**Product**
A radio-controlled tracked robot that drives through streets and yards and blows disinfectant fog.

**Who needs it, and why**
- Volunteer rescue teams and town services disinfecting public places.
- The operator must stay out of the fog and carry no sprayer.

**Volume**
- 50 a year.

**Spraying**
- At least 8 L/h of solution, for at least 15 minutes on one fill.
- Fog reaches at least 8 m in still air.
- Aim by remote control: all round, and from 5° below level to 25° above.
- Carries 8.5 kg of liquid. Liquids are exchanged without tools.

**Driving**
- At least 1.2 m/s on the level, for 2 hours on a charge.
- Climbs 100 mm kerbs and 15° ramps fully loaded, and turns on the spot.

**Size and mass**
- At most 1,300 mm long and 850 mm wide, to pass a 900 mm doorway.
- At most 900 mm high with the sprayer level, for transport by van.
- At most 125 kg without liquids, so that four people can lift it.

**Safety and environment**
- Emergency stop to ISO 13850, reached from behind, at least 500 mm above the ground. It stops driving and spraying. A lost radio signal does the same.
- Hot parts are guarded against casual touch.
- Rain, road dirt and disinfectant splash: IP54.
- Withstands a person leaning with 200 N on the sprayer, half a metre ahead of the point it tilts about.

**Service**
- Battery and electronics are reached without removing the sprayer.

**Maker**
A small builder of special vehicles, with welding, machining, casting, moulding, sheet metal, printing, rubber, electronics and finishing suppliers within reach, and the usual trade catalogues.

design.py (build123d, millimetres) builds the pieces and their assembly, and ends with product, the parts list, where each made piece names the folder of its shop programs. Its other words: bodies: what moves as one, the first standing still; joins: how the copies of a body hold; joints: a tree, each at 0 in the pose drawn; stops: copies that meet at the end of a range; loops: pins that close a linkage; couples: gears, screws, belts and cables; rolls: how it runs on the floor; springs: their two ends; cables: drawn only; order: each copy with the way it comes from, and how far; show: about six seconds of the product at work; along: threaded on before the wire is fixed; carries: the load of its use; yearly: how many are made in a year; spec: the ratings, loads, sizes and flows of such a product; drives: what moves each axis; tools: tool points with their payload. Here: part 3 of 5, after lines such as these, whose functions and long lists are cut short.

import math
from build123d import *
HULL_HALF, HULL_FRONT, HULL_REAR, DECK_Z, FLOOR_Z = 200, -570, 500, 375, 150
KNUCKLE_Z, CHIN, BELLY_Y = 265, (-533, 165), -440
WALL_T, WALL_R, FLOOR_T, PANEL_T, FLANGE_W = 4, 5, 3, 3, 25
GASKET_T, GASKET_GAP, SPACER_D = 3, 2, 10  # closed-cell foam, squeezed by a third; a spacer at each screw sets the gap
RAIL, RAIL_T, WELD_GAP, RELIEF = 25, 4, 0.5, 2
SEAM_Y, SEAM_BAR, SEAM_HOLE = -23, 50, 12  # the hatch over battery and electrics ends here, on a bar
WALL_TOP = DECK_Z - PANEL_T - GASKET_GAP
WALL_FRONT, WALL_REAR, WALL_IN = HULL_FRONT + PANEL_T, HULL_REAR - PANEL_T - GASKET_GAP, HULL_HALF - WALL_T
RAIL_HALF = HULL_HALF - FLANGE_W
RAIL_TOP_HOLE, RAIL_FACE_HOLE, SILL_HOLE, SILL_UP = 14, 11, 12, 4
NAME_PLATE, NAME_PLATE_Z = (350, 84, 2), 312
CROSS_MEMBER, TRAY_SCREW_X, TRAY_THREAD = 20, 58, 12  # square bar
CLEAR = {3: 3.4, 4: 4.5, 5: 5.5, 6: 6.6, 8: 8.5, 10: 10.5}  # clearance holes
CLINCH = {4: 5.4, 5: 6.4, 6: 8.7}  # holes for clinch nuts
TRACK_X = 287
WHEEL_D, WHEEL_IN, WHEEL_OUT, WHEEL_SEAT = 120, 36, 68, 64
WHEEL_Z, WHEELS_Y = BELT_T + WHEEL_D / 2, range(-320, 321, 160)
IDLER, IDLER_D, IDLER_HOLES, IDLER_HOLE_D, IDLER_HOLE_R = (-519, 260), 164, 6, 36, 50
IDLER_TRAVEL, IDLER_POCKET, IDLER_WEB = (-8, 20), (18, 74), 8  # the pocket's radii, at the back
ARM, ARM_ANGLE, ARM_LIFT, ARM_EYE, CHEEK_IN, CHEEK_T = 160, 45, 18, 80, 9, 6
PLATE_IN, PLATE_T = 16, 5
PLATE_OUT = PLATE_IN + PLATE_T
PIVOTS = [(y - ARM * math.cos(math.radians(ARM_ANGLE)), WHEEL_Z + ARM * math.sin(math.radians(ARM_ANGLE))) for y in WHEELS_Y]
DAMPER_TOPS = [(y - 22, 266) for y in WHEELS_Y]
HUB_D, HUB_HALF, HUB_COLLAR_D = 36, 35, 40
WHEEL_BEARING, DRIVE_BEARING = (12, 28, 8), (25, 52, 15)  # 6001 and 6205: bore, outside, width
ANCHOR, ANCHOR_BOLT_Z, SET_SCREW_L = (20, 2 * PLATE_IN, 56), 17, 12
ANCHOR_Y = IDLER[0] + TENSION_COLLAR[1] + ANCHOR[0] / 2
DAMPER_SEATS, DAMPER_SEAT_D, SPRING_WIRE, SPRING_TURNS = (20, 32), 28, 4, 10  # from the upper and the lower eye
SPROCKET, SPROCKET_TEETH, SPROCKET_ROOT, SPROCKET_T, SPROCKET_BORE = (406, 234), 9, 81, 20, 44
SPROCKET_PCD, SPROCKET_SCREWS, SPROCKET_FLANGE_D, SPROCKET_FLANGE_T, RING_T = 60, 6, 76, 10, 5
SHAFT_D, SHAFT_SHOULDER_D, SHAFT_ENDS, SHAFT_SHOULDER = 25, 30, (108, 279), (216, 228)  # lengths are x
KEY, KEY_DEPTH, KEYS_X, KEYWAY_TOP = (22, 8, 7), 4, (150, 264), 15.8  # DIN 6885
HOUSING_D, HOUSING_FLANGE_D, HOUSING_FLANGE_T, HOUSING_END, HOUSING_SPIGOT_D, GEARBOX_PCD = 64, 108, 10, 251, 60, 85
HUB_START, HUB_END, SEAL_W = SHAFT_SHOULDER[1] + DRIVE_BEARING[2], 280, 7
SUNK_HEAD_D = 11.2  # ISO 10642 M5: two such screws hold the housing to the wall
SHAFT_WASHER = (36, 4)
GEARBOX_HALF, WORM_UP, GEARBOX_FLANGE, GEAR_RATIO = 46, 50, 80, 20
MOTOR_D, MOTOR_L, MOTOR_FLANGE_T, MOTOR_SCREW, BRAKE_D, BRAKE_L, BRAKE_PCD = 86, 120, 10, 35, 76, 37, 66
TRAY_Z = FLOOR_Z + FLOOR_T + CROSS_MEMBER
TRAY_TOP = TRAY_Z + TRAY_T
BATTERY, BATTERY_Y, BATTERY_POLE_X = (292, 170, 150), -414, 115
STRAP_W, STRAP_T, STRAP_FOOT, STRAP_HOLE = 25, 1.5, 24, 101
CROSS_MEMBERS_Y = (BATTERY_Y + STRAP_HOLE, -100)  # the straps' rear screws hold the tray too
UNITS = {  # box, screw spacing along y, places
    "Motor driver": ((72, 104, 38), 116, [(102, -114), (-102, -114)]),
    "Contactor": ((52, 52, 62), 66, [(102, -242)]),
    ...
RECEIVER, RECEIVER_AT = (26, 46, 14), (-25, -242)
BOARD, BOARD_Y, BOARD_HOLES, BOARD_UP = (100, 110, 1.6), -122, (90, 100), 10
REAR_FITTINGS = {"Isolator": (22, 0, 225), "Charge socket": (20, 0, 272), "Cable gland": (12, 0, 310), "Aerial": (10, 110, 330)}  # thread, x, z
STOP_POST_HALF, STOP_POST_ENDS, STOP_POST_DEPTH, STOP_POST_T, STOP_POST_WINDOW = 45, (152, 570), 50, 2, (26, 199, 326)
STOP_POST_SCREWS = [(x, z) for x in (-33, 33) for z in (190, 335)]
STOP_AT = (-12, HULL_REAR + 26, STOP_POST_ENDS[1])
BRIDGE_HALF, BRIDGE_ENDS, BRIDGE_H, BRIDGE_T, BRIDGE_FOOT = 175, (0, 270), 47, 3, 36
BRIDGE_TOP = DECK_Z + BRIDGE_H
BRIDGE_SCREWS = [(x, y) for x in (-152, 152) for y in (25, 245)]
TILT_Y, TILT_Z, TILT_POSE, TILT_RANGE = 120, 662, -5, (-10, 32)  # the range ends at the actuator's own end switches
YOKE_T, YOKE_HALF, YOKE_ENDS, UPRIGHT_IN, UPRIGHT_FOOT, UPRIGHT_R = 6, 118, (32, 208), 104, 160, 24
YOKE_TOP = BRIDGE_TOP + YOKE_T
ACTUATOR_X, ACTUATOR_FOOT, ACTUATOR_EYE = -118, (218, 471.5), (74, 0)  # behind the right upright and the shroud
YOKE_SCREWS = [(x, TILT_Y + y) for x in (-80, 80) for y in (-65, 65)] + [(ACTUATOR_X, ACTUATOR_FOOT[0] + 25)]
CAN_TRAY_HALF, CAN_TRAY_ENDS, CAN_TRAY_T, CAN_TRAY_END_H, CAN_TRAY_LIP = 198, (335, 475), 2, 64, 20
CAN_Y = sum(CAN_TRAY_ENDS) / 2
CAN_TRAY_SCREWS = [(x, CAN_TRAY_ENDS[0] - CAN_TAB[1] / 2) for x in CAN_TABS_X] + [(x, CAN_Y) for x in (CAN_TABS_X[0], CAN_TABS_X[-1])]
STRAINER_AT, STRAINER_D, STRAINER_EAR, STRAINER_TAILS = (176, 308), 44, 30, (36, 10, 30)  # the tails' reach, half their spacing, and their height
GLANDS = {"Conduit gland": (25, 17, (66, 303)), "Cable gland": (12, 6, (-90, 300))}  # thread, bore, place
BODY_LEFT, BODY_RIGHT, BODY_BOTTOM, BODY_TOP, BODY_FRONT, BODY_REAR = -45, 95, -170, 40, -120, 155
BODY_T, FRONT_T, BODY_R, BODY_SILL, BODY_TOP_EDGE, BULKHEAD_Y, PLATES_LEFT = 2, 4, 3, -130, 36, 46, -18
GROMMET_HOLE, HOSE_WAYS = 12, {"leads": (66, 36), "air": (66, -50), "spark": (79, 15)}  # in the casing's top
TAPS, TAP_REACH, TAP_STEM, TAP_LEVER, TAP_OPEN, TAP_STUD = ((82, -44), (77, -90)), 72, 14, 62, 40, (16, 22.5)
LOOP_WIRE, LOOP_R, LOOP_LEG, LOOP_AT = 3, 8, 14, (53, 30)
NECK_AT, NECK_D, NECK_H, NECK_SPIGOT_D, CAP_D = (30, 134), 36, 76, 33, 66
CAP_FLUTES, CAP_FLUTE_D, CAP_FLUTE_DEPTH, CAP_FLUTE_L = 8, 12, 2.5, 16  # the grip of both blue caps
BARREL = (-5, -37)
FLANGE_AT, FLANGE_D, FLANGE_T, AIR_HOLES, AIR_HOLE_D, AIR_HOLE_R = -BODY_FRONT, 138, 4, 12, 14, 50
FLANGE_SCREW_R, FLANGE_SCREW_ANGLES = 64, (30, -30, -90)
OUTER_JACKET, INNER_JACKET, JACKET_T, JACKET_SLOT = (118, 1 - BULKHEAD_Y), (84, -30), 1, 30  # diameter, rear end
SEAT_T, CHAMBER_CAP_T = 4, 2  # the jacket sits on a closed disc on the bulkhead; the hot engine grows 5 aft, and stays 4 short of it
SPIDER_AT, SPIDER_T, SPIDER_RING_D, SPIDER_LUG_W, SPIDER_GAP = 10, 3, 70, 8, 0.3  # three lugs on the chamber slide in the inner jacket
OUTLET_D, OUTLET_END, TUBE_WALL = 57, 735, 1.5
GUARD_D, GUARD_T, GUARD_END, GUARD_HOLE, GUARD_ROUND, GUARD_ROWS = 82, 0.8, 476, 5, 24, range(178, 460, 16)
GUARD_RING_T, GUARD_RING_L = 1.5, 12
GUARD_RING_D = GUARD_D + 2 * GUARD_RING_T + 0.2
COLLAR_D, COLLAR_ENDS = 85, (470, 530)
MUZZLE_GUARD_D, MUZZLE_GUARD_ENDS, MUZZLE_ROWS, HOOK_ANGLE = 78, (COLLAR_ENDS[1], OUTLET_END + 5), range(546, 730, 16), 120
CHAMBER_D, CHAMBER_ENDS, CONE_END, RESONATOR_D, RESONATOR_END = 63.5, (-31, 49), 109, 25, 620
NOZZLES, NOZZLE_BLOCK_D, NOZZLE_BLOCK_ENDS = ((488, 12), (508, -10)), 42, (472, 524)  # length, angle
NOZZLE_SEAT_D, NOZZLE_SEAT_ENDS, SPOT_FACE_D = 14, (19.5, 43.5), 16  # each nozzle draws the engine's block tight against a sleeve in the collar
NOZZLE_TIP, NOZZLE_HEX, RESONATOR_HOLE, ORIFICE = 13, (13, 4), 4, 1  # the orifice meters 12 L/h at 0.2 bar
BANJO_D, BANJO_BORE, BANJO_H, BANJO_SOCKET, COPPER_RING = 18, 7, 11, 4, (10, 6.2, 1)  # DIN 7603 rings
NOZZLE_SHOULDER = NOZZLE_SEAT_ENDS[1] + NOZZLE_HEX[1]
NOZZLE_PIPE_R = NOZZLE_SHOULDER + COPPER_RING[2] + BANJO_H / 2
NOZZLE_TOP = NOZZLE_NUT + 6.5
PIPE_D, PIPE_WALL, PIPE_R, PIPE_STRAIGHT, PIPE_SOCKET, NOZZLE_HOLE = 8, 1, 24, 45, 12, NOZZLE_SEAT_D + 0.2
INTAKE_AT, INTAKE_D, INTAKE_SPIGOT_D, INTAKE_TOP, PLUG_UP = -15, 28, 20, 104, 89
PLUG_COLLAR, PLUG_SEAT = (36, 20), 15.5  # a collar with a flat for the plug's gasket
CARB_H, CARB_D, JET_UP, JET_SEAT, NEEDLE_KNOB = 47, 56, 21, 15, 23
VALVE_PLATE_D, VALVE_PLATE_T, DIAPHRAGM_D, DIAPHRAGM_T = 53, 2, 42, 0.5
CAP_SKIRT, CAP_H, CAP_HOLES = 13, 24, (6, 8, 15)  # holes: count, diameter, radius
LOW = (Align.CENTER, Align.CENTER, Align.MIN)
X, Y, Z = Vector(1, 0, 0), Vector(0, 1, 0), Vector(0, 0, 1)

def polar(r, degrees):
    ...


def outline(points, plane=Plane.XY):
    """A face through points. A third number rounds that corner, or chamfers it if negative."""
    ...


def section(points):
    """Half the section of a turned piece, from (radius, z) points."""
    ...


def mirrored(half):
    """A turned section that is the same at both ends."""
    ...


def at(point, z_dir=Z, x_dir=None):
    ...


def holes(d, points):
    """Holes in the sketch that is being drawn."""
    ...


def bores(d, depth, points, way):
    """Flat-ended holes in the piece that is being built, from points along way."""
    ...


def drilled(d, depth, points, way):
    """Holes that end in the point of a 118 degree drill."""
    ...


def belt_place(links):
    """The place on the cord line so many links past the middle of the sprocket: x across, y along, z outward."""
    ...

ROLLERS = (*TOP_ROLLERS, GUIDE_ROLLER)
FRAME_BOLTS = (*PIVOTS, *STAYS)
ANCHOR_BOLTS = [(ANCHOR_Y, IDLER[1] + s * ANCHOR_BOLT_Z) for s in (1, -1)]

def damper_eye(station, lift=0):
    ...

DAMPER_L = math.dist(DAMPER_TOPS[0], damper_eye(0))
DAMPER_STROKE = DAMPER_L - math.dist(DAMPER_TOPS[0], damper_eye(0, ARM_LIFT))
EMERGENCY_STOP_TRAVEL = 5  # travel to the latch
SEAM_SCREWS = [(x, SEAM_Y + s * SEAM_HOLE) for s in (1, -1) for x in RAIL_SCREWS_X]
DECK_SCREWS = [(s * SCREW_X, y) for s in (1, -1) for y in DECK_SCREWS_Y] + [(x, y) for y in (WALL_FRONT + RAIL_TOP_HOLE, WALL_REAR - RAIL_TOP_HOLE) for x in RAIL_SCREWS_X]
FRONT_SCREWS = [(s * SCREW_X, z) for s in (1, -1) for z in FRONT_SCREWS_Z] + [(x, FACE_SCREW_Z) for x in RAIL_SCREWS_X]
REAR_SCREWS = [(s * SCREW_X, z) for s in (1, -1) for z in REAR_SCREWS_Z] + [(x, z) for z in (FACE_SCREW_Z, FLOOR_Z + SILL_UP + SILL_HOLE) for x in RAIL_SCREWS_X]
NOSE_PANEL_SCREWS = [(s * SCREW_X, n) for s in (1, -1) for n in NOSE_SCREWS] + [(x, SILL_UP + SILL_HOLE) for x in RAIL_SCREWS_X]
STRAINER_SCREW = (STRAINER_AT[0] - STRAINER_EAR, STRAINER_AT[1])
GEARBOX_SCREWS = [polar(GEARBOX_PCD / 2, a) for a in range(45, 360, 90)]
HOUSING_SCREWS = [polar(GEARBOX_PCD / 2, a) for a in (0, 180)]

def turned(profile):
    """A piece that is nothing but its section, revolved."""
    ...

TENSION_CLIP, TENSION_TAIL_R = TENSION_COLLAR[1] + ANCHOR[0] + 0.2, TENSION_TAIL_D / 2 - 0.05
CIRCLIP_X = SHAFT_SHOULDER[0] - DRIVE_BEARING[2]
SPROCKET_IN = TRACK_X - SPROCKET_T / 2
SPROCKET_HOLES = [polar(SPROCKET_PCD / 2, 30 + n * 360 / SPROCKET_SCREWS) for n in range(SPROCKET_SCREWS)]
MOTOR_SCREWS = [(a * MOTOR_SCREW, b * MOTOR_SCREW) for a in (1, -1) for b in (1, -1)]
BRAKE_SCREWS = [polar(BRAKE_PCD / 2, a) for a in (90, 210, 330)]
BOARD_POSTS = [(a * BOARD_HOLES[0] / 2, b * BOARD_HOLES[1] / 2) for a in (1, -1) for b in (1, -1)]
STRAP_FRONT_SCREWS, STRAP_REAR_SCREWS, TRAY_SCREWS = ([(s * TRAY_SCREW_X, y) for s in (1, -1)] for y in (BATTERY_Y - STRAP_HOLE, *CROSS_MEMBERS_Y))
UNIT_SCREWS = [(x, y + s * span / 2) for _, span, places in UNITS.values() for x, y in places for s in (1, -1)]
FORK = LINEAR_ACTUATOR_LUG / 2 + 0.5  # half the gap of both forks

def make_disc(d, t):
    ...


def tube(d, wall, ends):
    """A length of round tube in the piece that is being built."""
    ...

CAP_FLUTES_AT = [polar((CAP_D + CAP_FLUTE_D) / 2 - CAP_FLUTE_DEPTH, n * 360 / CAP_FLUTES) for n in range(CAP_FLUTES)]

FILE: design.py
def make_tap_body():
    """A bulkhead ball valve: hose barb behind the plate, 8 mm compression end in front, stem along x."""
    with BuildPart() as body:
        with BuildSketch():
            RegularPolygon(8, 6, major_radius=False, rotation=30)
        extrude(amount=2 * TAP_STEM)
        with BuildSketch(Plane.XY.offset(TAP_REACH - 18)):
            RegularPolygon(7.5, 6, major_radius=False, rotation=30)
        extrude(amount=18)
        revolve(section([(0, -26), (3, -26), (3.6, -20), (3, -20), (3, -10), (5, -10), (5, TAP_REACH), (0, TAP_REACH)]), Axis.Z)
        Hole(2)
        bores(PIPE_D, PIPE_SOCKET, [(0, 0, TAP_REACH)], -Z)
        bores(10.1, 11.2, [(-5.6, 0, TAP_STEM)], X)
        bores(6.1, 8, [(0, 0, TAP_STEM)], X)
    return body.part


def make_tap_lever():
    with BuildPart() as lever:
        Cylinder(5, 11, rotation=(0, 90, 0))
        with Locations(at((0, 0, 0), X)):
            Cylinder(3, TAP_STUD[1], align=LOW)  # it ends in M6, for a dome nut
        with BuildSketch(Plane.YZ.offset(TAP_STUD[0] - 3)):
            with Locations(polar(TAP_LEVER / 2, 90 - TAP_OPEN)):
                SlotCenterToCenter(TAP_LEVER, 9, rotation=90 - TAP_OPEN)
        extrude(amount=3)
        bores(4, 10, [(0, 0, -5)], Z)
    return lever.part


# ======== Barrel and engine ========
# z is forward of the tilt axis, y is up. Jackets, chamber
def radial(length, angle, r):
    return Vector(*polar(r, angle), length)


def guard_holes(rows=GUARD_ROWS):
    return [(length, (n + 0.5) * 360 / GUARD_ROUND - 90) for length in rows for n in range(GUARD_ROUND)]


def nozzle_holes(d, r, depth):
    for length, angle in NOZZLES:
        bores(d, depth, [radial(length, angle, r)], radial(0, angle, -1))


def make_air_flange():
    with BuildPart() as flange:
        with BuildSketch():
            Circle(FLANGE_D / 2)
            Circle(OUTLET_D / 2 + 0.1, mode=Mode.SUBTRACT)
            with PolarLocations(AIR_HOLE_R, AIR_HOLES, 180 / AIR_HOLES):
                Circle(AIR_HOLE_D / 2, mode=Mode.SUBTRACT)
            holes(CLEAR[4], [polar(FLANGE_SCREW_R, a) for a in FLANGE_SCREW_ANGLES])
        extrude(amount=FLANGE_T)
    return flange.part


def jacket_slot(d):
    """Half the angle of the slot."""
    return math.degrees(math.asin(JACKET_SLOT / (d - 2 * JACKET_T)))


def make_jacket(d, rear):
    """A rolled shell, slotted from the rear for the intake tube."""
    with BuildPart() as jacket:
        tube(d, JACKET_T, (rear, FLANGE_AT))
        with Locations((0, 0, INTAKE_AT + JACKET_SLOT / 2)):
            half = jacket_slot(d)
            Cylinder(d, FLANGE_AT, 2 * half, rotation=(0, 0, 90 - half), align=(Align.NONE, Align.NONE, Align.MAX), mode=Mode.SUBTRACT)
    return jacket.part


def make_outer_jacket():
    return make_jacket(*OUTER_JACKET)


def make_inner_jacket():
    return make_jacket(*INNER_JACKET)


def make_outlet_tube():
    with BuildPart() as outlet:
        tube(OUTLET_D, TUBE_WALL, (FLANGE_AT, OUTLET_END))
        nozzle_holes(NOZZLE_HOLE, OUTLET_D / 2, 4)
    return outlet.part


def make_guard():
    with BuildPart() as guard:
        tube(GUARD_D, GUARD_T, (FLANGE_AT + FLANGE_T, GUARD_END))
        with Locations(*[at(radial(length, a, GUARD_D / 2 - 2), radial(0, a, 1)) for length, a in guard_holes()]):
            Cylinder(GUARD_HOLE / 2, 3, align=LOW, mode=Mode.SUBTRACT)
    return guard.part


def make_muzzle_guard():
    """Its rear end is notched for the strap loop on the collar."""
    r = MUZZLE_GUARD_D / 2
    with BuildPart() as guard:
        tube(MUZZLE_GUARD_D, GUARD_T, MUZZLE_GUARD_ENDS)
        with Locations(*[at(radial(length, a, r - 2), radial(0, a, 1)) for length, a in guard_holes(MUZZLE_ROWS)]):
            Cylinder(GUARD_HOLE / 2, 3, align=LOW, mode=Mode.SUBTRACT)
        with Locations(at(radial(MUZZLE_GUARD_ENDS[0], HOOK_ANGLE, r), radial(0, HOOK_ANGLE, 1), Z)):
            Box(2 * (LOOP_WIRE + 1), 2 * LOOP_R + LOOP_WIRE + 2, 20, mode=Mode.SUBTRACT)
    return guard.part


def make_guard_ring():
    with BuildPart() as ring:
        tube(GUARD_RING_D, GUARD_RING_T, (FLANGE_AT + FLANGE_T, FLANGE_AT + FLANGE_T + GUARD_RING_L))
    return ring.part


COLLAR_PROFILE = [(GUARD_D / 2 + 0.1, COLLAR_ENDS[0]), (COLLAR_D / 2, COLLAR_ENDS[0]), (COLLAR_D / 2, COLLAR_ENDS[1], 2.5), (OUTLET_D / 2 + 0.1, COLLAR_ENDS[1]),
                  (OUTLET_D / 2 + 0.1, COLLAR_ENDS[1] - 3), (GUARD_D / 2 - 1, COLLAR_ENDS[1] - 3), (GUARD_D / 2 - 1, GUARD_END), (GUARD_D / 2 + 0.1, GUARD_END)]
CONE_PROFILE = [(CHAMBER_D / 2 - TUBE_WALL, CHAMBER_ENDS[1]), (CHAMBER_D / 2, CHAMBER_ENDS[1]), (CHAMBER_D / 2, CHAMBER_ENDS[1] + 12), (RESONATOR_D / 2 + 1, CONE_END),
                (RESONATOR_D / 2 - TUBE_WALL, CONE_END), (RESONATOR_D / 2 - TUBE_WALL, CONE_END - 2), (CHAMBER_D / 2 - TUBE_WALL, CHAMBER_ENDS[1] + 10)]
NOZZLE_BLOCK_PROFILE = [(RESONATOR_D / 2 + 0.05, NOZZLE_BLOCK_ENDS[0]), (NOZZLE_BLOCK_D / 2, NOZZLE_BLOCK_ENDS[0], -3), (NOZZLE_BLOCK_D / 2, NOZZLE_BLOCK_ENDS[1], -3), (RESONATOR_D / 2 + 0.05, NOZZLE_BLOCK_ENDS[1])]
NOZZLE_BORES = ((4, NOZZLE_SEAT_ENDS[1]), (3.3, NOZZLE_PIPE_R + 1))  # drills from the tip, and where each ends
NOZZLE_PROFILE = [(0, NOZZLE_TIP), (4, NOZZLE_TIP, -0.8), (4, NOZZLE_SEAT_ENDS[1]), (7.5, NOZZLE_SEAT_ENDS[1]), (7.5, NOZZLE_SHOULDER), (3, NOZZLE_SHOULDER), (3, NOZZLE_TOP, -0.6), (0, NOZZLE_TOP)]
NOZZLE_FLATS = [polar(NOZZLE_HEX[0] / math.sqrt(3), a) for a in range(0, 360, 60)]
NOZZLE_SEAT_PROFILE = [(CLEAR[8] / 2, NOZZLE_SEAT_ENDS[0]), (NOZZLE_SEAT_D / 2, NOZZLE_SEAT_ENDS[0], -0.3), (NOZZLE_SEAT_D / 2, NOZZLE_SEAT_ENDS[1], -0.3), (CLEAR[8] / 2, NOZZLE_SEAT_ENDS[1])]
BANJO_PROFILE = mirrored([(BANJO_BORE / 2, BANJO_H / 2), (BANJO_D / 2, BANJO_H / 2, -1)])
INTAKE_PROFILE = [(7, CHAMBER_D / 2 - 3), (INTAKE_SPIGOT_D / 2 - 0.05, CHAMBER_D / 2 - 3), (INTAKE_SPIGOT_D / 2 - 0.05, CHAMBER_D / 2), (INTAKE_D / 2, CHAMBER_D / 2),
                  (INTAKE_D / 2, PLUG_UP - PLUG_COLLAR[1] / 2), (PLUG_COLLAR[0] / 2, PLUG_UP - PLUG_COLLAR[1] / 2, -0.5),
                  (PLUG_COLLAR[0] / 2, PLUG_UP + PLUG_COLLAR[1] / 2, -0.5), (INTAKE_D / 2, PLUG_UP + PLUG_COLLAR[1] / 2),
                  (INTAKE_D / 2, INTAKE_TOP, -0.5), (8.8, INTAKE_TOP), (8.8, INTAKE_TOP + 3), (10, INTAKE_TOP + 3), (10, INTAKE_TOP + 11, -1), (7, INTAKE_TOP + 11)]
CARB_PROFILE = [(10, 0), (JET_SEAT, 0, -0.5), (JET_SEAT, 27), (CARB_D / 2, 35), (CARB_D / 2, CARB_H - 2.5), (VALVE_PLATE_D / 2, CARB_H - 1), (VALVE_PLATE_D / 2, CARB_H),
                (23.5, CARB_H), (23.5, 37), (6, 27), (6, 15.5), (9.25, 15.5), (9.25, 12), (10, 12)]
CAP_TOP = CAP_H - CAP_SKIRT
INTAKE_CAP_PROFILE = [(CARB_D / 2, -CAP_SKIRT), (CAP_D / 2, -CAP_SKIRT, -2), (CAP_D / 2, CAP_TOP, 6), (0, CAP_TOP), (0, CAP_TOP - 4), (23, CAP_TOP - 4), (23, 0), (27.25, 0), (27.25, -3), (CARB_D / 2, -3)]
DIAPHRAGM_STOP_PROFILE = [(2.5, 0), (6, 0), (20, -3), (20, -4.5), (6, -4.5), (6, -8), (2.5, -8)]
JET_PROFILE = [(0.6, 6), (3, 6, -0.6), (3, JET_SEAT - 2), (2.3, JET_SEAT - 2), (2.3, JET_SEAT), (5, JET_SEAT), (5, JET_SEAT + 5, -0.5), (2.6, JET_SEAT + 5), (2.6, JET_SEAT + 11), (2.2, JET_SEAT + 15), (1.25, JET_SEAT + 15), (1.25, 10), (0.6, 9.6)]
# The fuel jet's nose stands in the throat and in the starting air's stream. Its needle leaves 0.35 mm2, through which the engine's suction draws 2 L/h
FUEL_JET_PROFILE = [(0.6, 0.5), (1.3, 0.5), (2, 6), *JET_PROFILE[1:]]
NEEDLE_PROFILE = [(0, -1.5), (0.3, -1.5), (1.5, 4.5), (1.5, 6.5), (3, 6.5, -0.6), (3, NEEDLE_KNOB), (6, NEEDLE_KNOB, -0.5), (6, NEEDLE_KNOB + 5, -0.5), (0, NEEDLE_KNOB + 5)]
JET_ANGLES = {"fuel": 0, "pressure": 90, "needle": 180, "air": 270}


def make_collar():
    with BuildPart() as collar:
        revolve(section(COLLAR_PROFILE), Axis.Z)
        nozzle_holes(NOZZLE_HOLE, COLLAR_D / 2, 4)
    return collar.part


def make_chamber():
    with BuildPart() as chamber:
        tube(CHAMBER_D, TUBE_WALL, CHAMBER_ENDS)
        bores(INTAKE_SPIGOT_D, 5, [(0, CHAMBER_D / 2, INTAKE_AT)], -Y)
    return chamber.part


def make_cone():
    return turned(CONE_PROFILE)


def make_chamber_cap():
    return make_disc(CHAMBER_D, CHAMBER_CAP_T)


def make_chamber_spider():
    reach = INNER_JACKET[0] / 2 - JACKET_T - SPIDER_GAP
    with BuildPart() as spider:
        with BuildSketch():
            with PolarLocations(0, 3, 30):
                Rectangle(reach, SPIDER_LUG_W, align=(Align.MIN, Align.CENTER))
            Circle(reach, mode=Mode.INTERSECT)
            Circle(SPIDER_RING_D / 2)
            Circle(CHAMBER_D / 2 + 0.1, mode=Mode.SUBTRACT)
        extrude(amount=SPIDER_T)
    return spider.part


def make_resonator():
    with BuildPart() as resonator:
        tube(RESONATOR_D, TUBE_WALL, (CONE_END, RESONATOR_END))
        nozzle_holes(RESONATOR_HOLE, RESONATOR_D / 2, 3)
    return resonator.part


def make_nozzle_block():
    with BuildPart() as block:
        revolve(section(NOZZLE_BLOCK_PROFILE), Axis.Z)
        nozzle_holes(SPOT_FACE_D, NOZZLE_BLOCK_D / 2, NOZZLE_BLOCK_D / 2 - NOZZLE_SEAT_ENDS[0])
        nozzle_holes(8, NOZZLE_BLOCK_D / 2, 11)
    return block.part


def make_nozzle():
    """A hollow stud: M8 in the engine's block, M6 for the dome nut of its banjo. Its cross hole is the orifice."""
    with BuildPart() as nozzle:
        revolve(section(NOZZLE_PROFILE), Axis.Z)
        extrude(outline(NOZZLE_FLATS), NOZZLE_TOP, mode=Mode.INTERSECT)
        for d, end in NOZZLE_BORES:
            drilled(d, end - NOZZLE_TIP, [(0, 0, NOZZLE_TIP)], Z)
        bores(ORIFICE, 3, [(3, 0, NOZZLE_PIPE_R)], -X)
    return nozzle.part


def make_nozzle_seat():
    return turned(NOZZLE_SEAT_PROFILE)


def make_banjo():
    with BuildPart() as banjo:
        revolve(section(BANJO_PROFILE), Axis.Z)
        drilled(PIPE_D + 0.1, BANJO_SOCKET, [(BANJO_D / 2, 0, 0)], -X)
    return banjo.part


def pipe_ends(line):
    """From the banjo's socket to the tap's, about the tilt axis."""
    (length, angle), (x, z) = NOZZLES[line], TAPS[line]
    dx, dz = polar(NOZZLE_PIPE_R, angle)
    return Vector(BARREL[0] + dx, BANJO_D / 2 - BANJO_SOCKET + 0.2 - length, BARREL[1] + dz), Vector(x, BODY_FRONT - TAP_REACH + PIPE_SOCKET, z)


def pipe_path(line):
    start, end = pipe_ends(line)
    run, offset = end.Y - start.Y, math.hypot(end.X - start.X, end.Z - start.Z)
    return [(0, 0), (PIPE_STRAIGHT, 0), (run - PIPE_STRAIGHT, offset), (run, offset)]


def make_feed_pipe(line):
    with BuildPart() as pipe:
        with BuildLine():
            FilletPolyline(*pipe_path(line), radius=PIPE_R)
        with BuildSketch(Plane.YZ):
            Circle(PIPE_D / 2)
            Circle(PIPE_D / 2 - PIPE_WALL, mode=Mode.SUBTRACT)
        sweep()
    return pipe.part


def make_intake_tube():
    with BuildPart() as intake:
        revolve(section(INTAKE_PROFILE), Axis.Z)
        bores(2 * PLUG_COLLAR[1], 5, [(PLUG_SEAT, 0, PLUG_UP)], X)
        bores(10, PLUG_SEAT - 3, [(PLUG_SEAT, 0, PLUG_UP)], -X)  # M10 x 1 spark plug
    return intake.part


def make_carburettor():
    with BuildPart() as carburettor:
        revolve(section(CARB_PROFILE), Axis.Z)
        for a in JET_ANGLES.values():
            bores(6, JET_SEAT - 4, [radial(JET_UP, a, JET_SEAT)], radial(0, a, -1))
    return carburettor.part


def make_valve_plate():
    with BuildPart() as plate:
        with BuildSketch():
            Circle(VALVE_PLATE_D / 2)
            holes(CLEAR[5], [(0, 0)])
            with PolarLocations(14.5, 8):
                Circle(4, mode=Mode.SUBTRACT)
        extrude(amount=VALVE_PLATE_T)
    return plate.part


def make_diaphragm():
    with BuildPart() as diaphragm:
        Cylinder(DIAPHRAGM_D / 2, DIAPHRAGM_T, align=LOW)
        Hole(CLEAR[5] / 2)
    return diaphragm.part


def make_diaphragm_stop():
    return turned(DIAPHRAGM_STOP_PROFILE)


def make_intake_cap():
    count, d, r = CAP_HOLES
    with BuildPart() as cap:
        revolve(section(INTAKE_CAP_PROFILE), Axis.Z)
        with PolarLocations(r, count):
            Cylinder(d / 2, CAP_TOP, align=LOW, mode=Mode.SUBTRACT)
        bores(CAP_FLUTE_D, CAP_FLUTE_L, [(*p, CAP_TOP) for p in CAP_FLUTES_AT], -Z)
    return cap.part


def make_jet():
    return turned(JET_PROFILE)


def make_fuel_jet():
    return turned(FUEL_JET_PROFILE)

def make_needle():
    return turned(NEEDLE_PROFILE)


def make_spark_plug():
    with BuildPart() as plug:
        revolve(section([(0, -8.6), (5, -8.6), (5, 0), (7, 0), (7, 12), (4.5, 12), (4.5, 26), (7.5, 26), (7.5, 56, 3), (0, 56)]), Axis.Z)
        with BuildSketch(Plane.XY.offset(4)):
            RegularPolygon(8, 6, major_radius=False)
        extrude(amount=6)
    return plug.part


# ======== Standard parts ========
def make_screw(standard, d, length):
    with BuildPart() as screw:
        revolve(section([(0, -length), (d / 2, -length, -0.1 * d), (d / 2, 0), (0, 0)]), Axis.Z)
        if standard == "ISO4017":
            with BuildSketch():
                RegularPolygon(0.8 * d, 6, major_radius=False)
            extrude(amount=0.65 * d)
            return screw.part
        if standard == "ISO4762":
            r, top = {3: 2.75, 4: 3.5, 6: 5, 8: 6.5}[d], d
            revolve(section([(0, 0), (r, 0), (r, top, -0.1 * d), (0, top)]), Axis.Z)
        else:
            r, top = {4: 3.8, 5: 4.75, 6: 5.25, 8: 7}[d], 0.55 * d
            revolve(section([(0, 0), (r, 0), (r, 0.2 * top), (0.7 * r, 0.8 * top), (0.4 * r, top), (0, top)]), Axis.Z)
        with BuildSketch(Plane.XY.offset(top)):
            RegularPolygon(d * (0.39 if standard == "ISO4762" else 0.3), 6, major_radius=False)
        extrude(amount=-0.55 * top, mode=Mode.SUBTRACT)
    return screw.part


def make_sunk_screw():
    """ISO 10642 M5 x 12."""
    with BuildPart() as screw:
        revolve(section([(0, -12), (2.5, -12, -0.5), (2.5, 2.5 - SUNK_HEAD_D / 2), (SUNK_HEAD_D / 2, 0), (0, 0)]), Axis.Z)
        with BuildSketch():
            RegularPolygon(1.5, 6, major_radius=False)
        extrude(amount=-2, mode=Mode.SUBTRACT)
    return screw.part


def make_dome_nut():
    """DIN 1587 M6."""
    with BuildPart() as nut:
        with BuildSketch():
            RegularPolygon(5, 6, major_radius=False)
        extrude(amount=5)
        revolve(section([(0, 5), (4.75, 5), (4.75, 12, 4.5), (0, 12)]), Axis.Z)
        bores(6, 8, [(0, 0, 0)], Z)
    return nut.part


def make_nut(d, thin=False):
    flats, low, high, whole = {6: (10, 3.2, 5.2, 7), 8: (13, 4, 6.8, 9.2), 10: (16, 5, 8.4, 11.4)}[d]
    with BuildPart() as nut:
        with BuildSketch():
            RegularPolygon(flats / 2, 6, major_radius=False)
        extrude(amount=low if thin else high)
        if not thin:
            with Locations((0, 0, high)):
                Cone(0.47 * flats, 0.4 * flats, whole - high, align=LOW)
        Hole(d / 2)
    return nut.part


def make_clinch_nut(d):
    r, high = {4: (3.95, 2), 5: (4.35, 2), 6: (5.5, 4)}[d]
    return turned([(d / 2, -0.9), (CLINCH[d] / 2, -0.9), (CLINCH[d] / 2, 0), (r, 0), (r, high), (d / 2, high)])


def make_set_screw():
    with BuildPart() as screw:
        revolve(section([(0, -SET_SCREW_L), (2.5, -SET_SCREW_L, -0.6), (2.5, 0), (0, 0)]), Axis.Z)
        with BuildSketch():
            RegularPolygon(1.25, 6, major_radius=False)
        extrude(amount=-3, mode=Mode.SUBTRACT)
    return screw.part


def make_grommet():
    r, lip, flange = GROMMET_HOLE / 2, 1.5, 2
    return turned(mirrored([(r - 2, BODY_T / 2 + flange, 0.4), (r + lip, BODY_T / 2 + flange, 0.8), (r + lip, BODY_T / 2, 0.8), (r, BODY_T / 2)]))


def make_bearing_ring(size, outer):
    bore, outside, width = size
    split = bore / 2 + 0.16 * (outside - bore)
    with BuildPart() as ring:
        if outer:
            tube(outside, outside / 2 - split - 0.3, (0, width))
        else:
            tube(2 * split, split - bore / 2, (0, width))
        chamfer(ring.edges().filter_by(GeomType.CIRCLE).group_by(SortBy.RADIUS)[-1 if outer else 0], 0.04 * width)
    return ring.part


def make_clip(groove, outside, t):
    with BuildPart() as clip:
        with BuildSketch():
            Circle(outside / 2)
            Circle(groove / 2, mode=Mode.SUBTRACT)
            Rectangle(outside, min(0.8 * groove, 6), align=(Align.MIN, Align.CENTER), mode=Mode.SUBTRACT)
        extrude(amount=t)
    return clip.part


def make_key():
    with BuildPart() as key:
        with BuildSketch():
            SlotOverall(*KEY[:2])
        extrude(amount=KEY[2])
    return key.part


def make_shaft_seal():
    return turned([(26, 0), (26, SEAL_W), (21.5, SEAL_W), (21.5, 4), (20, 2), (21.5, 0.5), (22.5, 0.5), (22.5, 5), (24.5, 5), (24.5, 0)])


# ======== Layout: where each copy stands, what it moves with, and how it goes in ========
PLACES, BODIES = {}, {"frame": []}
JOINS, JOINTS, STOPS, LOOPS, COUPLES, SPRINGS, DRIVES, ROAD_WHEELS, ORDER = [], [], [], [], [], [], [], [], []
SIDES = {1: "left", -1: "right"}


def copy(piece, place, body="frame"):
    PLACES.setdefault(piece, []).append(place)
    name = f"{piece}-{len(PLACES[piece])}"
    BODIES.setdefault(body, []).append(name)
    return name


def numbers(v):
    return [round(n, 4) for n in Vector(v)]


def put(copies, way=None, travel=60):
    step = {"put": [copies] if isinstance(copies, str) else list(copies)}
    return step if way is None else {**step, "from": numbers(way), "travel": travel}


def steer(copies, *moves):
    """A step of several straight moves, given from the place outward."""
    return {**put(copies), "path": [numbers(move) for move in moves]}


def group(name, steps, into):
    """Builds steps aside, just ahead of the step that puts them in."""
    into.append({"group": name, "steps": steps})
    return "@" + name


def join(kind, one, *others):
    JOINS.extend([one, other, kind] for other in others)


def joint(name, kind, on, point, axis, **more):
    JOINTS.append({"name": name, "type": kind, "on": on, "moves": name, "at": numbers(point), "axis": numbers(axis), **more})
    return name


def upright_flat(x, y=0, z=0, angle=0):
    """Stands a side view up, with its underside at x."""
    return at((x, y, z), X, (0, *polar(1, angle)))


def bearing(size, place, fixed, turning):
    return [copy(f"Bearing {size} outer ring", place, fixed), copy(f"Bearing {size} inner ring", place, turning)]


def clinch(holder, size, places, *then):
    """Clinch nuts that stand on places, all the same way up, and the step that presses them in."""
    nuts = [copy(f"Clinch nut M{size}", place, next(body for body, held in BODIES.items() if holder in held)) for place in places]
    join("press", holder, *nuts)
    way = places[0].z_axis.direction
    return steer(nuts, 8 * way, *then) if then else put(nuts, way, 40)


def with_nuts(holder, keep, rows, *then):
    """A piece of the hull with the nuts of those screws that keep picks by their place."""
    steps = [put(holder)]
    for face, screws in rows:
        places = [face * at((*p, -RAIL_T), -Z) for p in screws]
        steps.append(clinch(holder, 5, [place for place in places if keep(place.position)], *then))
    return group(holder.lower(), steps, ORDER)


def lay_out_hull():
    top, front, rear, nose = (TOP, DECK_SCREWS), (FRONT, FRONT_SCREWS), (REAR, REAR_SCREWS), (NOSE, NOSE_PANEL_SCREWS)
    floor = copy("Hull floor", Location())
    walls = [copy(f"{name.title()} wall", upright_flat(s * HULL_HALF)) for s, name in SIDES.items()]
    members = [copy("Cross member", Pos(0, y, FLOOR_Z + FLOOR_T + CROSS_MEMBER / 2)) for y in CROSS_MEMBERS_Y]
    rails = [copy("Rail", at((0, WALL_FRONT, WALL_TOP), -Z, -X)), copy("Rail", at((0, WALL_REAR, WALL_TOP), -Z, X))]
    sills = [copy("Sill", NOSE * Pos(0, SILL_UP, 0)), copy("Sill", REAR * Pos(0, FLOOR_Z + SILL_UP, 0))]
    bar = copy("Seam bar", TOP * Pos(0, SEAM_Y, 0))
    for wall in walls:
        join("weld", wall, floor, *members, *rails, *sills, bar)  # MIG
    ORDER.extend([put(floor), put(members, Z)])
    for s, wall in zip(SIDES, walls):
        ORDER.append(put(with_nuts(wall, lambda p: s * p.X > RAIL_HALF, [top, front, rear, nose], -40 * s * X), s * X))
    for end, sill, rail, low, high in zip((-1, 1), sills, rails, (nose, rear), (front, rear)):
        ORDER.append(put(with_nuts(sill, lambda p: abs(p.X) < RAIL_HALF and p.Z < KNUCKLE_Z, [low]), low[0].z_axis.direction))
        ORDER.append(put(with_nuts(rail, lambda p: abs(p.X) < RAIL_HALF and p.Z > KNUCKLE_Z and end * p.Y > 0, [top, high]), Z))
    ORDER.append(put(with_nuts(bar, lambda p: True, [(TOP, SEAM_SCREWS)]), Z))


def lay_out_drive(s):
    """Housing, shaft and hub stand outside the wall. The geared motor is slid onto the shaft inside it, and hangs there until it is screwed up."""
    side, out, centre = SIDES[s], s * X, Vector(0, *SPROCKET)
    drive = joint(f"{side} drive", "hinge", "frame", centre + out * TRACK_X, X)
    box_at = centre + out * (WALL_IN - GEARBOX_HALF)
    motor_at = at(box_at + Vector(0, -GEARBOX_FLANGE, WORM_UP), -Y, X)
    rotor = joint(f"{side} rotor", "hinge", "frame", motor_at.position, Y)
    tooth = belt_place(0).z_axis.direction
    axis, fixed = at(centre, out, (0, tooth.X, tooth.Y)), at(centre, out, Y)
    along = lambda x, base=axis: base * Pos(0, 0, x)

    case, wheel, worm = copy("Gearbox case", Pos(box_at)), copy("Gearbox wheel", along(WALL_IN - GEARBOX_HALF), drive), copy("Gearbox worm", motor_at, rotor)
    motor = [copy("Motor stator", motor_at), copy("Motor rotor", motor_at, rotor)]
    brake = [copy("Brake body", along(MOTOR_L, motor_at)), copy("Brake disc", along(MOTOR_L, motor_at), rotor)]
    geared = [
        put([case, wheel, worm]), put(motor, -Y), put([copy("Cap screw M6x20", motor_at * Pos(*p, MOTOR_FLANGE_T)) for p in MOTOR_SCREWS], -Y, 160),
        put(brake, -Y), put([copy("Cap screw M4x45", motor_at * Pos(*p, MOTOR_L + BRAKE_L)) for p in BRAKE_SCREWS], -Y)]

    housing, shaft, hub = copy("Bearing housing", fixed), copy("Drive shaft", axis, drive), copy("Sprocket hub", axis, drive)
    inner, outer = (bearing(6205, along(x), "frame", drive) for x in (CIRCLIP_X, SHAFT_SHOULDER[1]))
    seal = copy("Shaft seal", along(HOUSING_END - SEAL_W))
    circlip = copy("Circlip", along(CIRCLIP_X - 1.25), drive)
    keys = [copy("Key", axis * at((SHAFT_D / 2 - KEY_DEPTH, 0, x), X, Z), drive) for x in KEYS_X]
    join("press", housing, inner[0], outer[0], seal)
    join("snap", circlip, shaft)
    spindle = group(f"{side} spindle", [
        put(housing), put(inner, -out), put(shaft, out, 160), put(outer, out, 70), put(seal, out), put(circlip, -out, 110),
        put(keys, axis.x_axis.direction, 70)], ORDER)
    ORDER.extend([put(spindle, out, 120), steer([copy("Countersunk screw M5x12", fixed * at((*p, WALL_IN), -Z)) for p in HOUSING_SCREWS], -60 * out, 220 * Z)])
    ORDER.append(steer(group(f"{side} geared motor", geared, ORDER), -2 * GEARBOX_HALF * out, 260 * Z))
    ORDER.extend([put([copy("Cap screw M8x25", fixed * Pos(*p, HULL_HALF + HOUSING_FLANGE_T)) for p in GEARBOX_SCREWS], out, 110), put(hub, out)])
    COUPLES.append({"follows": rotor, "drive": drive, "ratio": GEAR_RATIO, "between": [worm, wheel], "unit": True})
    DRIVES.append({"joint": drive, "by": motor, "rated": 25, "peak": 55, "speed": 900, "brake": True})
    return drive, axis


def lay_out_track(s):
    """The frame is stacked on its own bolts, which stand in the outer plate; the standoffs close it."""
    side, out = SIDES[s], s * X
    point = lambda yz, u=0: Vector(s * (TRACK_X + u), *yz)
    low_face = lambda u, t: s * (TRACK_X + u + t / 2) - t / 2
    steps, wheels, nuts, runners = [], {1: [], -1: []}, {1: [], -1: []}, []

    def live_axle(name, hub_piece, wheel_piece, yz, carrier, turn=0):
        """A hub with two bearings and an axle that turns with a wheel on each end."""
        joint(name, "hinge", carrier, point(yz), X)
        ends = {e: at(point(yz), e * out, (0, *polar(1, turn))) for e in (1, -1)}
        hub, axle = copy(hub_piece, ends[1], carrier), copy("Axle", ends[1], name)
        rings = [bearing(6001, ends[e] * Pos(0, 0, HUB_HALF - WHEEL_BEARING[2]), carrier, name) for e in (1, -1)]
        join("press", hub, rings[0][0], rings[1][0])
        for e in (1, -1):
            wheels[e].append(copy(wheel_piece, ends[e], name))
            nuts[e].append(copy("Lock nut M10", ends[e] * Pos(0, 0, WHEEL_SEAT), name))
        runners.append((name, wheels[1][-1]))
        return hub, [put(hub), put(rings[0], out), put(axle, -out, 130), put(rings[1], -out)]

    def cross_bolt(piece, yz, u, body="frame"):
        return copy(piece, at(point(yz, u), out), body), copy("Lock nut M8", at(point(yz, -u), -out), body)

    plates = [copy("Side plate", upright_flat(low_face(u, PLATE_T))) for u in (-PLATE_OUT, PLATE_IN)]
    sleeves = [copy("Pivot sleeve", at(point(p), out)) for p in FRAME_BOLTS]
    pins = [cross_bolt("Cap screw M8x55", p, PLATE_OUT) for p in DAMPER_TOPS + ANCHOR_BOLTS]
    steps += [put(plates[1]), put([copy("Frame bolt M10x130", at(point(p, PLATE_OUT), out, Z)) for p in FRAME_BOLTS], out, 150),
              put([bolt for bolt, _ in pins], out, 70), put(sleeves, -out, 140)]

    for n, yz in enumerate(ROLLERS):
        name = f"{side} roller {n + 1}"
        hub, built = live_axle(name, "Roller hub", "Roller", yz, "frame")
        steps.append(put(group(name, built, steps), -out, 200))

    slide = joint(f"{side} idler slide", "slide", "frame", point(IDLER), Y, range=list(IDLER_TRAVEL))
    pitch = 1.5
    turn = joint(f"{side} tension screw", "hinge", "frame", point((ANCHOR_Y, IDLER[1])), Y, range=[-360 * t / pitch for t in reversed(IDLER_TRAVEL)])
    hub, built = live_axle(f"{side} idler", "Idler hub", "Idler disc", IDLER, slide, 10)
    slider, screw = copy("Idler slider", at(point(IDLER), out, Y), slide), copy("Tension screw", at(point(IDLER), Y, X), turn)
    anchor = copy("Tension anchor", at(point((ANCHOR_Y, IDLER[1])), s * Z, Y))
    lock = copy("Set screw M5x12", at(point((ANCHOR_Y, IDLER[1]), TENSION_TAIL_R + SET_SCREW_L), out))
    next(j for j in JOINTS if j["name"] == turn)["holds_by"] = [lock, screw]
    clip = copy("E-clip 7", at(point((IDLER[0] + TENSION_CLIP + 0.05, IDLER[1])), Y, -Z), turn)
    join("press", hub, slider)
    join("snap", clip, screw)
    steps.append(put(group(f"{side} tensioner", built + [put(slider, -out, 110), put(screw, Y), put(anchor, Y), put(clip, Z), put(lock, out)], steps), -out, 200))
    COUPLES.append({"follows": slide, "drive": turn, "ratio": -pitch / 360, "between": [slider, screw]})
    STOPS.extend({"joint": slide, "at": t, "between": [hub, plates[1]]} for t in IDLER_TRAVEL)

    for n, (pivot, top) in enumerate(zip(PIVOTS, DAMPER_TOPS)):
        arm = joint(f"{side} arm {n + 1}", "hinge", "frame", point(pivot), X, range=[0, ARM_LIFT], holds_by="load")  # the ground lifts it against its spring
        hub, built = live_axle(f"{side} wheel {n + 1}", "Arm hub", "Road wheel", (WHEELS_Y[n], WHEEL_Z), arm, 30 + 11 * n)
        if n in (0, len(PIVOTS) - 1):
            ROAD_WHEELS.append(list(runners[-1]))
        cheeks = [copy("Arm cheek", upright_flat(low_face(u, CHEEK_T), *pivot, -ARM_ANGLE), arm) for u in (-CHEEK_IN - CHEEK_T, CHEEK_IN)]
        bush = copy("Pivot bush", at(point(pivot), out), arm)
        for cheek in cheeks:
            join("press", cheek, hub, bush)
        eye = point(damper_eye(n))
        up = (point(top) - eye).normalized()
        damper = joint(f"{side} damper {n + 1}", "hinge", "frame", point(top), X)
        rod = joint(f"{side} damper rod {n + 1}", "slide", damper, eye, up, range=[0, round(DAMPER_STROKE, 2)])
        hung = at(point(top), up, X)
        unit = [copy("Damper body", hung, damper), copy("Damper rod", hung, rod), copy("Damper spring", hung * Pos(0, 0, DAMPER_SEATS[1] - DAMPER_L), damper)]
        LOOPS.append({"between": [rod, arm], "at": numbers(eye), "axis": [1, 0, 0]})
        SPRINGS.append({"copy": unit[2], "from": [damper, numbers(point(top) - up * DAMPER_SEATS[0])], "to": [rod, numbers(eye + up * DAMPER_SEATS[1])]})
        STOPS.extend({"joint": arm, "at": a, "between": unit[:2]} for a in (0, ARM_LIFT))
        bolt, nut = cross_bolt("Cap screw M8x45", damper_eye(n), CHEEK_IN + CHEEK_T, arm)
        built += [put(cheeks[0], -out, 90), put(bush, out), put(unit, out), put(cheeks[1], out, 90), put(bolt, out), put(nut, -out)]
        steps.append(put(group(arm, built, steps), -out, 200))

    steps += [put(plates[0], -out, 110), put([nut for _, nut in pins], -out, 110), put([copy("Standoff", at((s * HULL_HALF, *p), out)) for p in FRAME_BOLTS], -out, 110),
              put(wheels[-1], -out, 90), put(nuts[-1], -out)]
    ORDER.append(put(group(f"{side} track frame", steps, ORDER), out, 130))
    for piece, x in (("Washer M10", WALL_IN), ("Lock nut M10", WALL_IN - 2)):
        ORDER.append(steer([copy(piece, at((s * x, *p), -out, Z)) for p in FRAME_BOLTS], -60 * out, 220 * Z))

    drive, axis = lay_out_drive(s)
    sprocket = copy("Sprocket", axis * Pos(0, 0, TRACK_X), drive)
    face = SPROCKET_IN + SPROCKET_T
    belt = copy("Track", upright_flat(s * TRACK_X))
    washer, screw = copy("Shaft washer", axis * Pos(0, 0, HUB_END), drive), copy("Cap screw M8x20", axis * Pos(0, 0, HUB_END + SHAFT_WASHER[1]), drive)
    ORDER.extend([steer(sprocket, 5 * out, 200 * Y), put(washer, out, 90), put(screw, out, 110), put(copy("Sprocket ring", axis * Pos(0, 0, face), drive), out, 90),
                  put([copy("Cap screw M6x35", axis * Pos(*p, face + RING_T), drive) for p in SPROCKET_HOLES], out, 110),
                  {"put": [belt], "in_place": "wound"},  # it is endless: with the idler drawn back it is hooked over the sprocket and slipped onto the inner wheels
                  put(wheels[1], out, 90), put(nuts[1], out)])  # the outer wheels go on last, so no guide lug has to cross a wheel
    COUPLES.extend({"follows": name, "drive": drive, "between": [wheel, sprocket], "belt": belt} for name, wheel in runners)


def panel_fitting(piece, place, steps):
    """A switch or socket from the front, and its nut from behind."""
    way = place.z_axis.direction
    steps += [put(copy(piece, place), way), put(copy(f"{piece} nut", place * at((0, 0, -PANEL_T), -Z)), -way)]


def lay_out_electrics():
    """Everything here comes out through the hatch."""
    on_tray = lambda x, y, up=0: Pos(x, y, TRAY_TOP + up)
    under = lambda points: [at((*p, TRAY_Z), -Z) for p in points]
    tray, receiver = copy("Equipment tray", Pos(0, 0, TRAY_Z)), copy("Receiver", on_tray(*RECEIVER_AT))
    join("glue", receiver, tray)  # foam tape
    posts = [(x, BOARD_Y + y) for x, y in BOARD_POSTS]
    loaded = group("loaded tray", [
        put(tray), clinch(tray, 4, under(UNIT_SCREWS)), clinch(tray, 5, under(STRAP_FRONT_SCREWS)),
        put([receiver] + [copy(name, on_tray(*p)) for name, (_, _, places) in UNITS.items() for p in places], Z, 90),
        put([copy("Button screw M4x8", on_tray(*p, 3)) for p in UNIT_SCREWS], Z, 90), put([copy("Board post", on_tray(*p)) for p in posts], Z, 90),
        put(copy("Controller board", on_tray(0, BOARD_Y, BOARD_UP)), Z, 90), put([copy("Cap screw M3x6", on_tray(*p, BOARD_UP + BOARD[2])) for p in posts], Z, 90)], ORDER)
    ORDER.extend([
        put(loaded, Z, 230), put([copy("Button screw M5x12", on_tray(*p)) for p in TRAY_SCREWS], Z, 230),
        put(copy("Battery", on_tray(0, BATTERY_Y)), Z, 230), put([copy("Battery strap", on_tray(s * TRAY_SCREW_X, BATTERY_Y)) for s in SIDES], Z, 230),
        put([copy(f"Button screw M5x{n}", on_tray(*p, STRAP_T)) for n, row in ((8, STRAP_FRONT_SCREWS), (12, STRAP_REAR_SCREWS)) for p in row], Z, 230)])


def lay_gasket(piece, face, screws):
    way = face.z_axis.direction
    ORDER.extend([put(copy(piece, face * Pos(0, 0, (GASKET_GAP - GASKET_T) / 2)), way, 120), put([copy("Gasket spacer", face * Pos(*p)) for p in screws], way)])


def lay_out_panels():
    def screws(place, points, length=10):
        return put([copy(f"Button screw M5x{length}", place * Pos(*p, PANEL_T)) for p in points], place.z_axis.direction, 30)

    rear = REAR * Pos(0, 0, GASKET_GAP)
    lay_gasket("Rear gasket", REAR, REAR_SCREWS)
    back = copy("Rear panel", rear)
    steps = [put(back), clinch(back, 5, [rear * at((*p, 0), -Z) for p in STOP_POST_SCREWS])]
    for name, (_, x, z) in REAR_FITTINGS.items():
        panel_fitting(name, at((x, HULL_REAR, z), Y, -X), steps)
    ORDER.append(put(group("rear panel", steps, ORDER), Y, 90))
    ORDER.append(screws(rear, REAR_SCREWS, 12))

    face, plate = copy("Front panel", Location()), copy("Name plate", FRONT * Pos(0, NAME_PLATE_Z, PANEL_T))
    join("glue", plate, face)
    join("glue", face, "Left wall-1", "Right wall-1", "Rail-1", "Sill-1")  # bedded in sealant all round, and never opened
    ORDER.extend([put(face, -Y, 90), screws(FRONT, FRONT_SCREWS), screws(NOSE, NOSE_PANEL_SCREWS), put(plate, -Y, 90)])


def lay_out_stop_post():
    foot, place = REAR * Pos(0, 0, GASKET_GAP + PANEL_T), Pos(STOP_AT)
    pressed = joint("stop button", "slide", "frame", STOP_AT, -Z, range=[0, EMERGENCY_STOP_TRAVEL])
    steps = [put(copy("Stop post", foot)), put([copy("Stop button", place), copy("Stop button head", place, pressed)], Z),
             put(copy("Stop button nut", place), -Z), put(copy("Stop button contacts", place), -Z)]
    ORDER.append(put(group("stop post", steps, ORDER), Y, 90))
    ORDER.append(put([copy("Button screw M5x10", foot * Pos(*p, STOP_POST_T)) for p in STOP_POST_SCREWS], Y))


def lay_out_deck():
    base = copy("Yoke base", Pos(0, 0, BRIDGE_TOP))
    uprights = [copy("Upright", upright_flat(x, TILT_Y, YOKE_TOP)) for x in (UPRIGHT_IN, -UPRIGHT_IN - YOKE_T)]
    lugs = [copy("Actuator lug", upright_flat(ACTUATOR_X + x, ACTUATOR_FOOT[0], YOKE_TOP)) for x in (FORK, -FORK - YOKE_T)]
    bushes = [copy("Trunnion bush", at((s * (UPRIGHT_IN + YOKE_T), TILT_Y, TILT_Z), s * X)) for s in SIDES]
    join("weld", base, *uprights, *lugs)  # TIG
    for bush, upright in zip(bushes, uprights):
        join("press", bush, upright)  # the bush is sold oversize, and is drawn as fitted
    bridge = copy("Bridge", Pos(0, 0, DECK_Z))
    mount = [put(bridge), clinch(bridge, 6, [Pos(*p, DECK_Z + BRIDGE_T) for p in BRIDGE_SCREWS], 280 * Y), clinch(bridge, 6, [at((*p, BRIDGE_TOP - BRIDGE_T), -Z) for p in YOKE_SCREWS], 280 * Y)]
    mount.append(put(group("yoke", [put(base), put(lugs, Z), put(uprights, Z), put(bushes[0], X), put(bushes[1], -X)], mount), Z))
    mount += [put([copy("Button screw M6x16", Pos(*p, YOKE_TOP)) for p in YOKE_SCREWS], Z, 280), put(copy("Yoke cap", Pos(0, TILT_Y, YOKE_TOP)), Z, 280),
              put(copy("Button screw M6x12", at((0, TILT_Y, BRIDGE_TOP - BRIDGE_T), -Z)), -Z, 70)]
    under = DECK_Z - PANEL_T
    deck = copy("Deck", Pos(0, 0, under))
    steps = [put(deck), clinch(deck, 5, [at((*p, under), -Z) for p in CAN_TRAY_SCREWS + [STRAINER_SCREW]])]
    steps.append(put(group("mount", mount, steps), Z))
    steps += [put([copy("Button screw M6x10", at((*p, under), -Z)) for p in BRIDGE_SCREWS], -Z), put(copy("Can tray", Pos(0, CAN_Y, DECK_Z)), Z),
              put([copy("Button screw M5x8", Pos(*p, DECK_Z + CAN_TRAY_T)) for p in CAN_TRAY_SCREWS], Z, 90)]
    for name, (_, _, place) in GLANDS.items():
        panel_fitting(name, Pos(*place, DECK_Z), steps)
    steps += [put([copy(f"Strainer {part}", Pos(*STRAINER_AT, DECK_Z)) for part in ("bowl", "cap")], Z, 90),
              put(copy("Button screw M5x8", Pos(*STRAINER_SCREW, DECK_Z + 3)), Z, 90)]
    lay_gasket("Deck gasket", TOP, DECK_SCREWS + SEAM_SCREWS)
    ORDER.append(put(group("deck", steps, ORDER), Z, 120))
    ORDER.append(put(copy("Hatch", Pos(0, 0, under)), Z, 120))
    ORDER.append(put([copy(piece, Pos(*p, DECK_Z)) for piece, row in (("Button screw M5x12", DECK_SCREWS), ("Seam screw M5x12", SEAM_SCREWS)) for p in row], Z, 90))
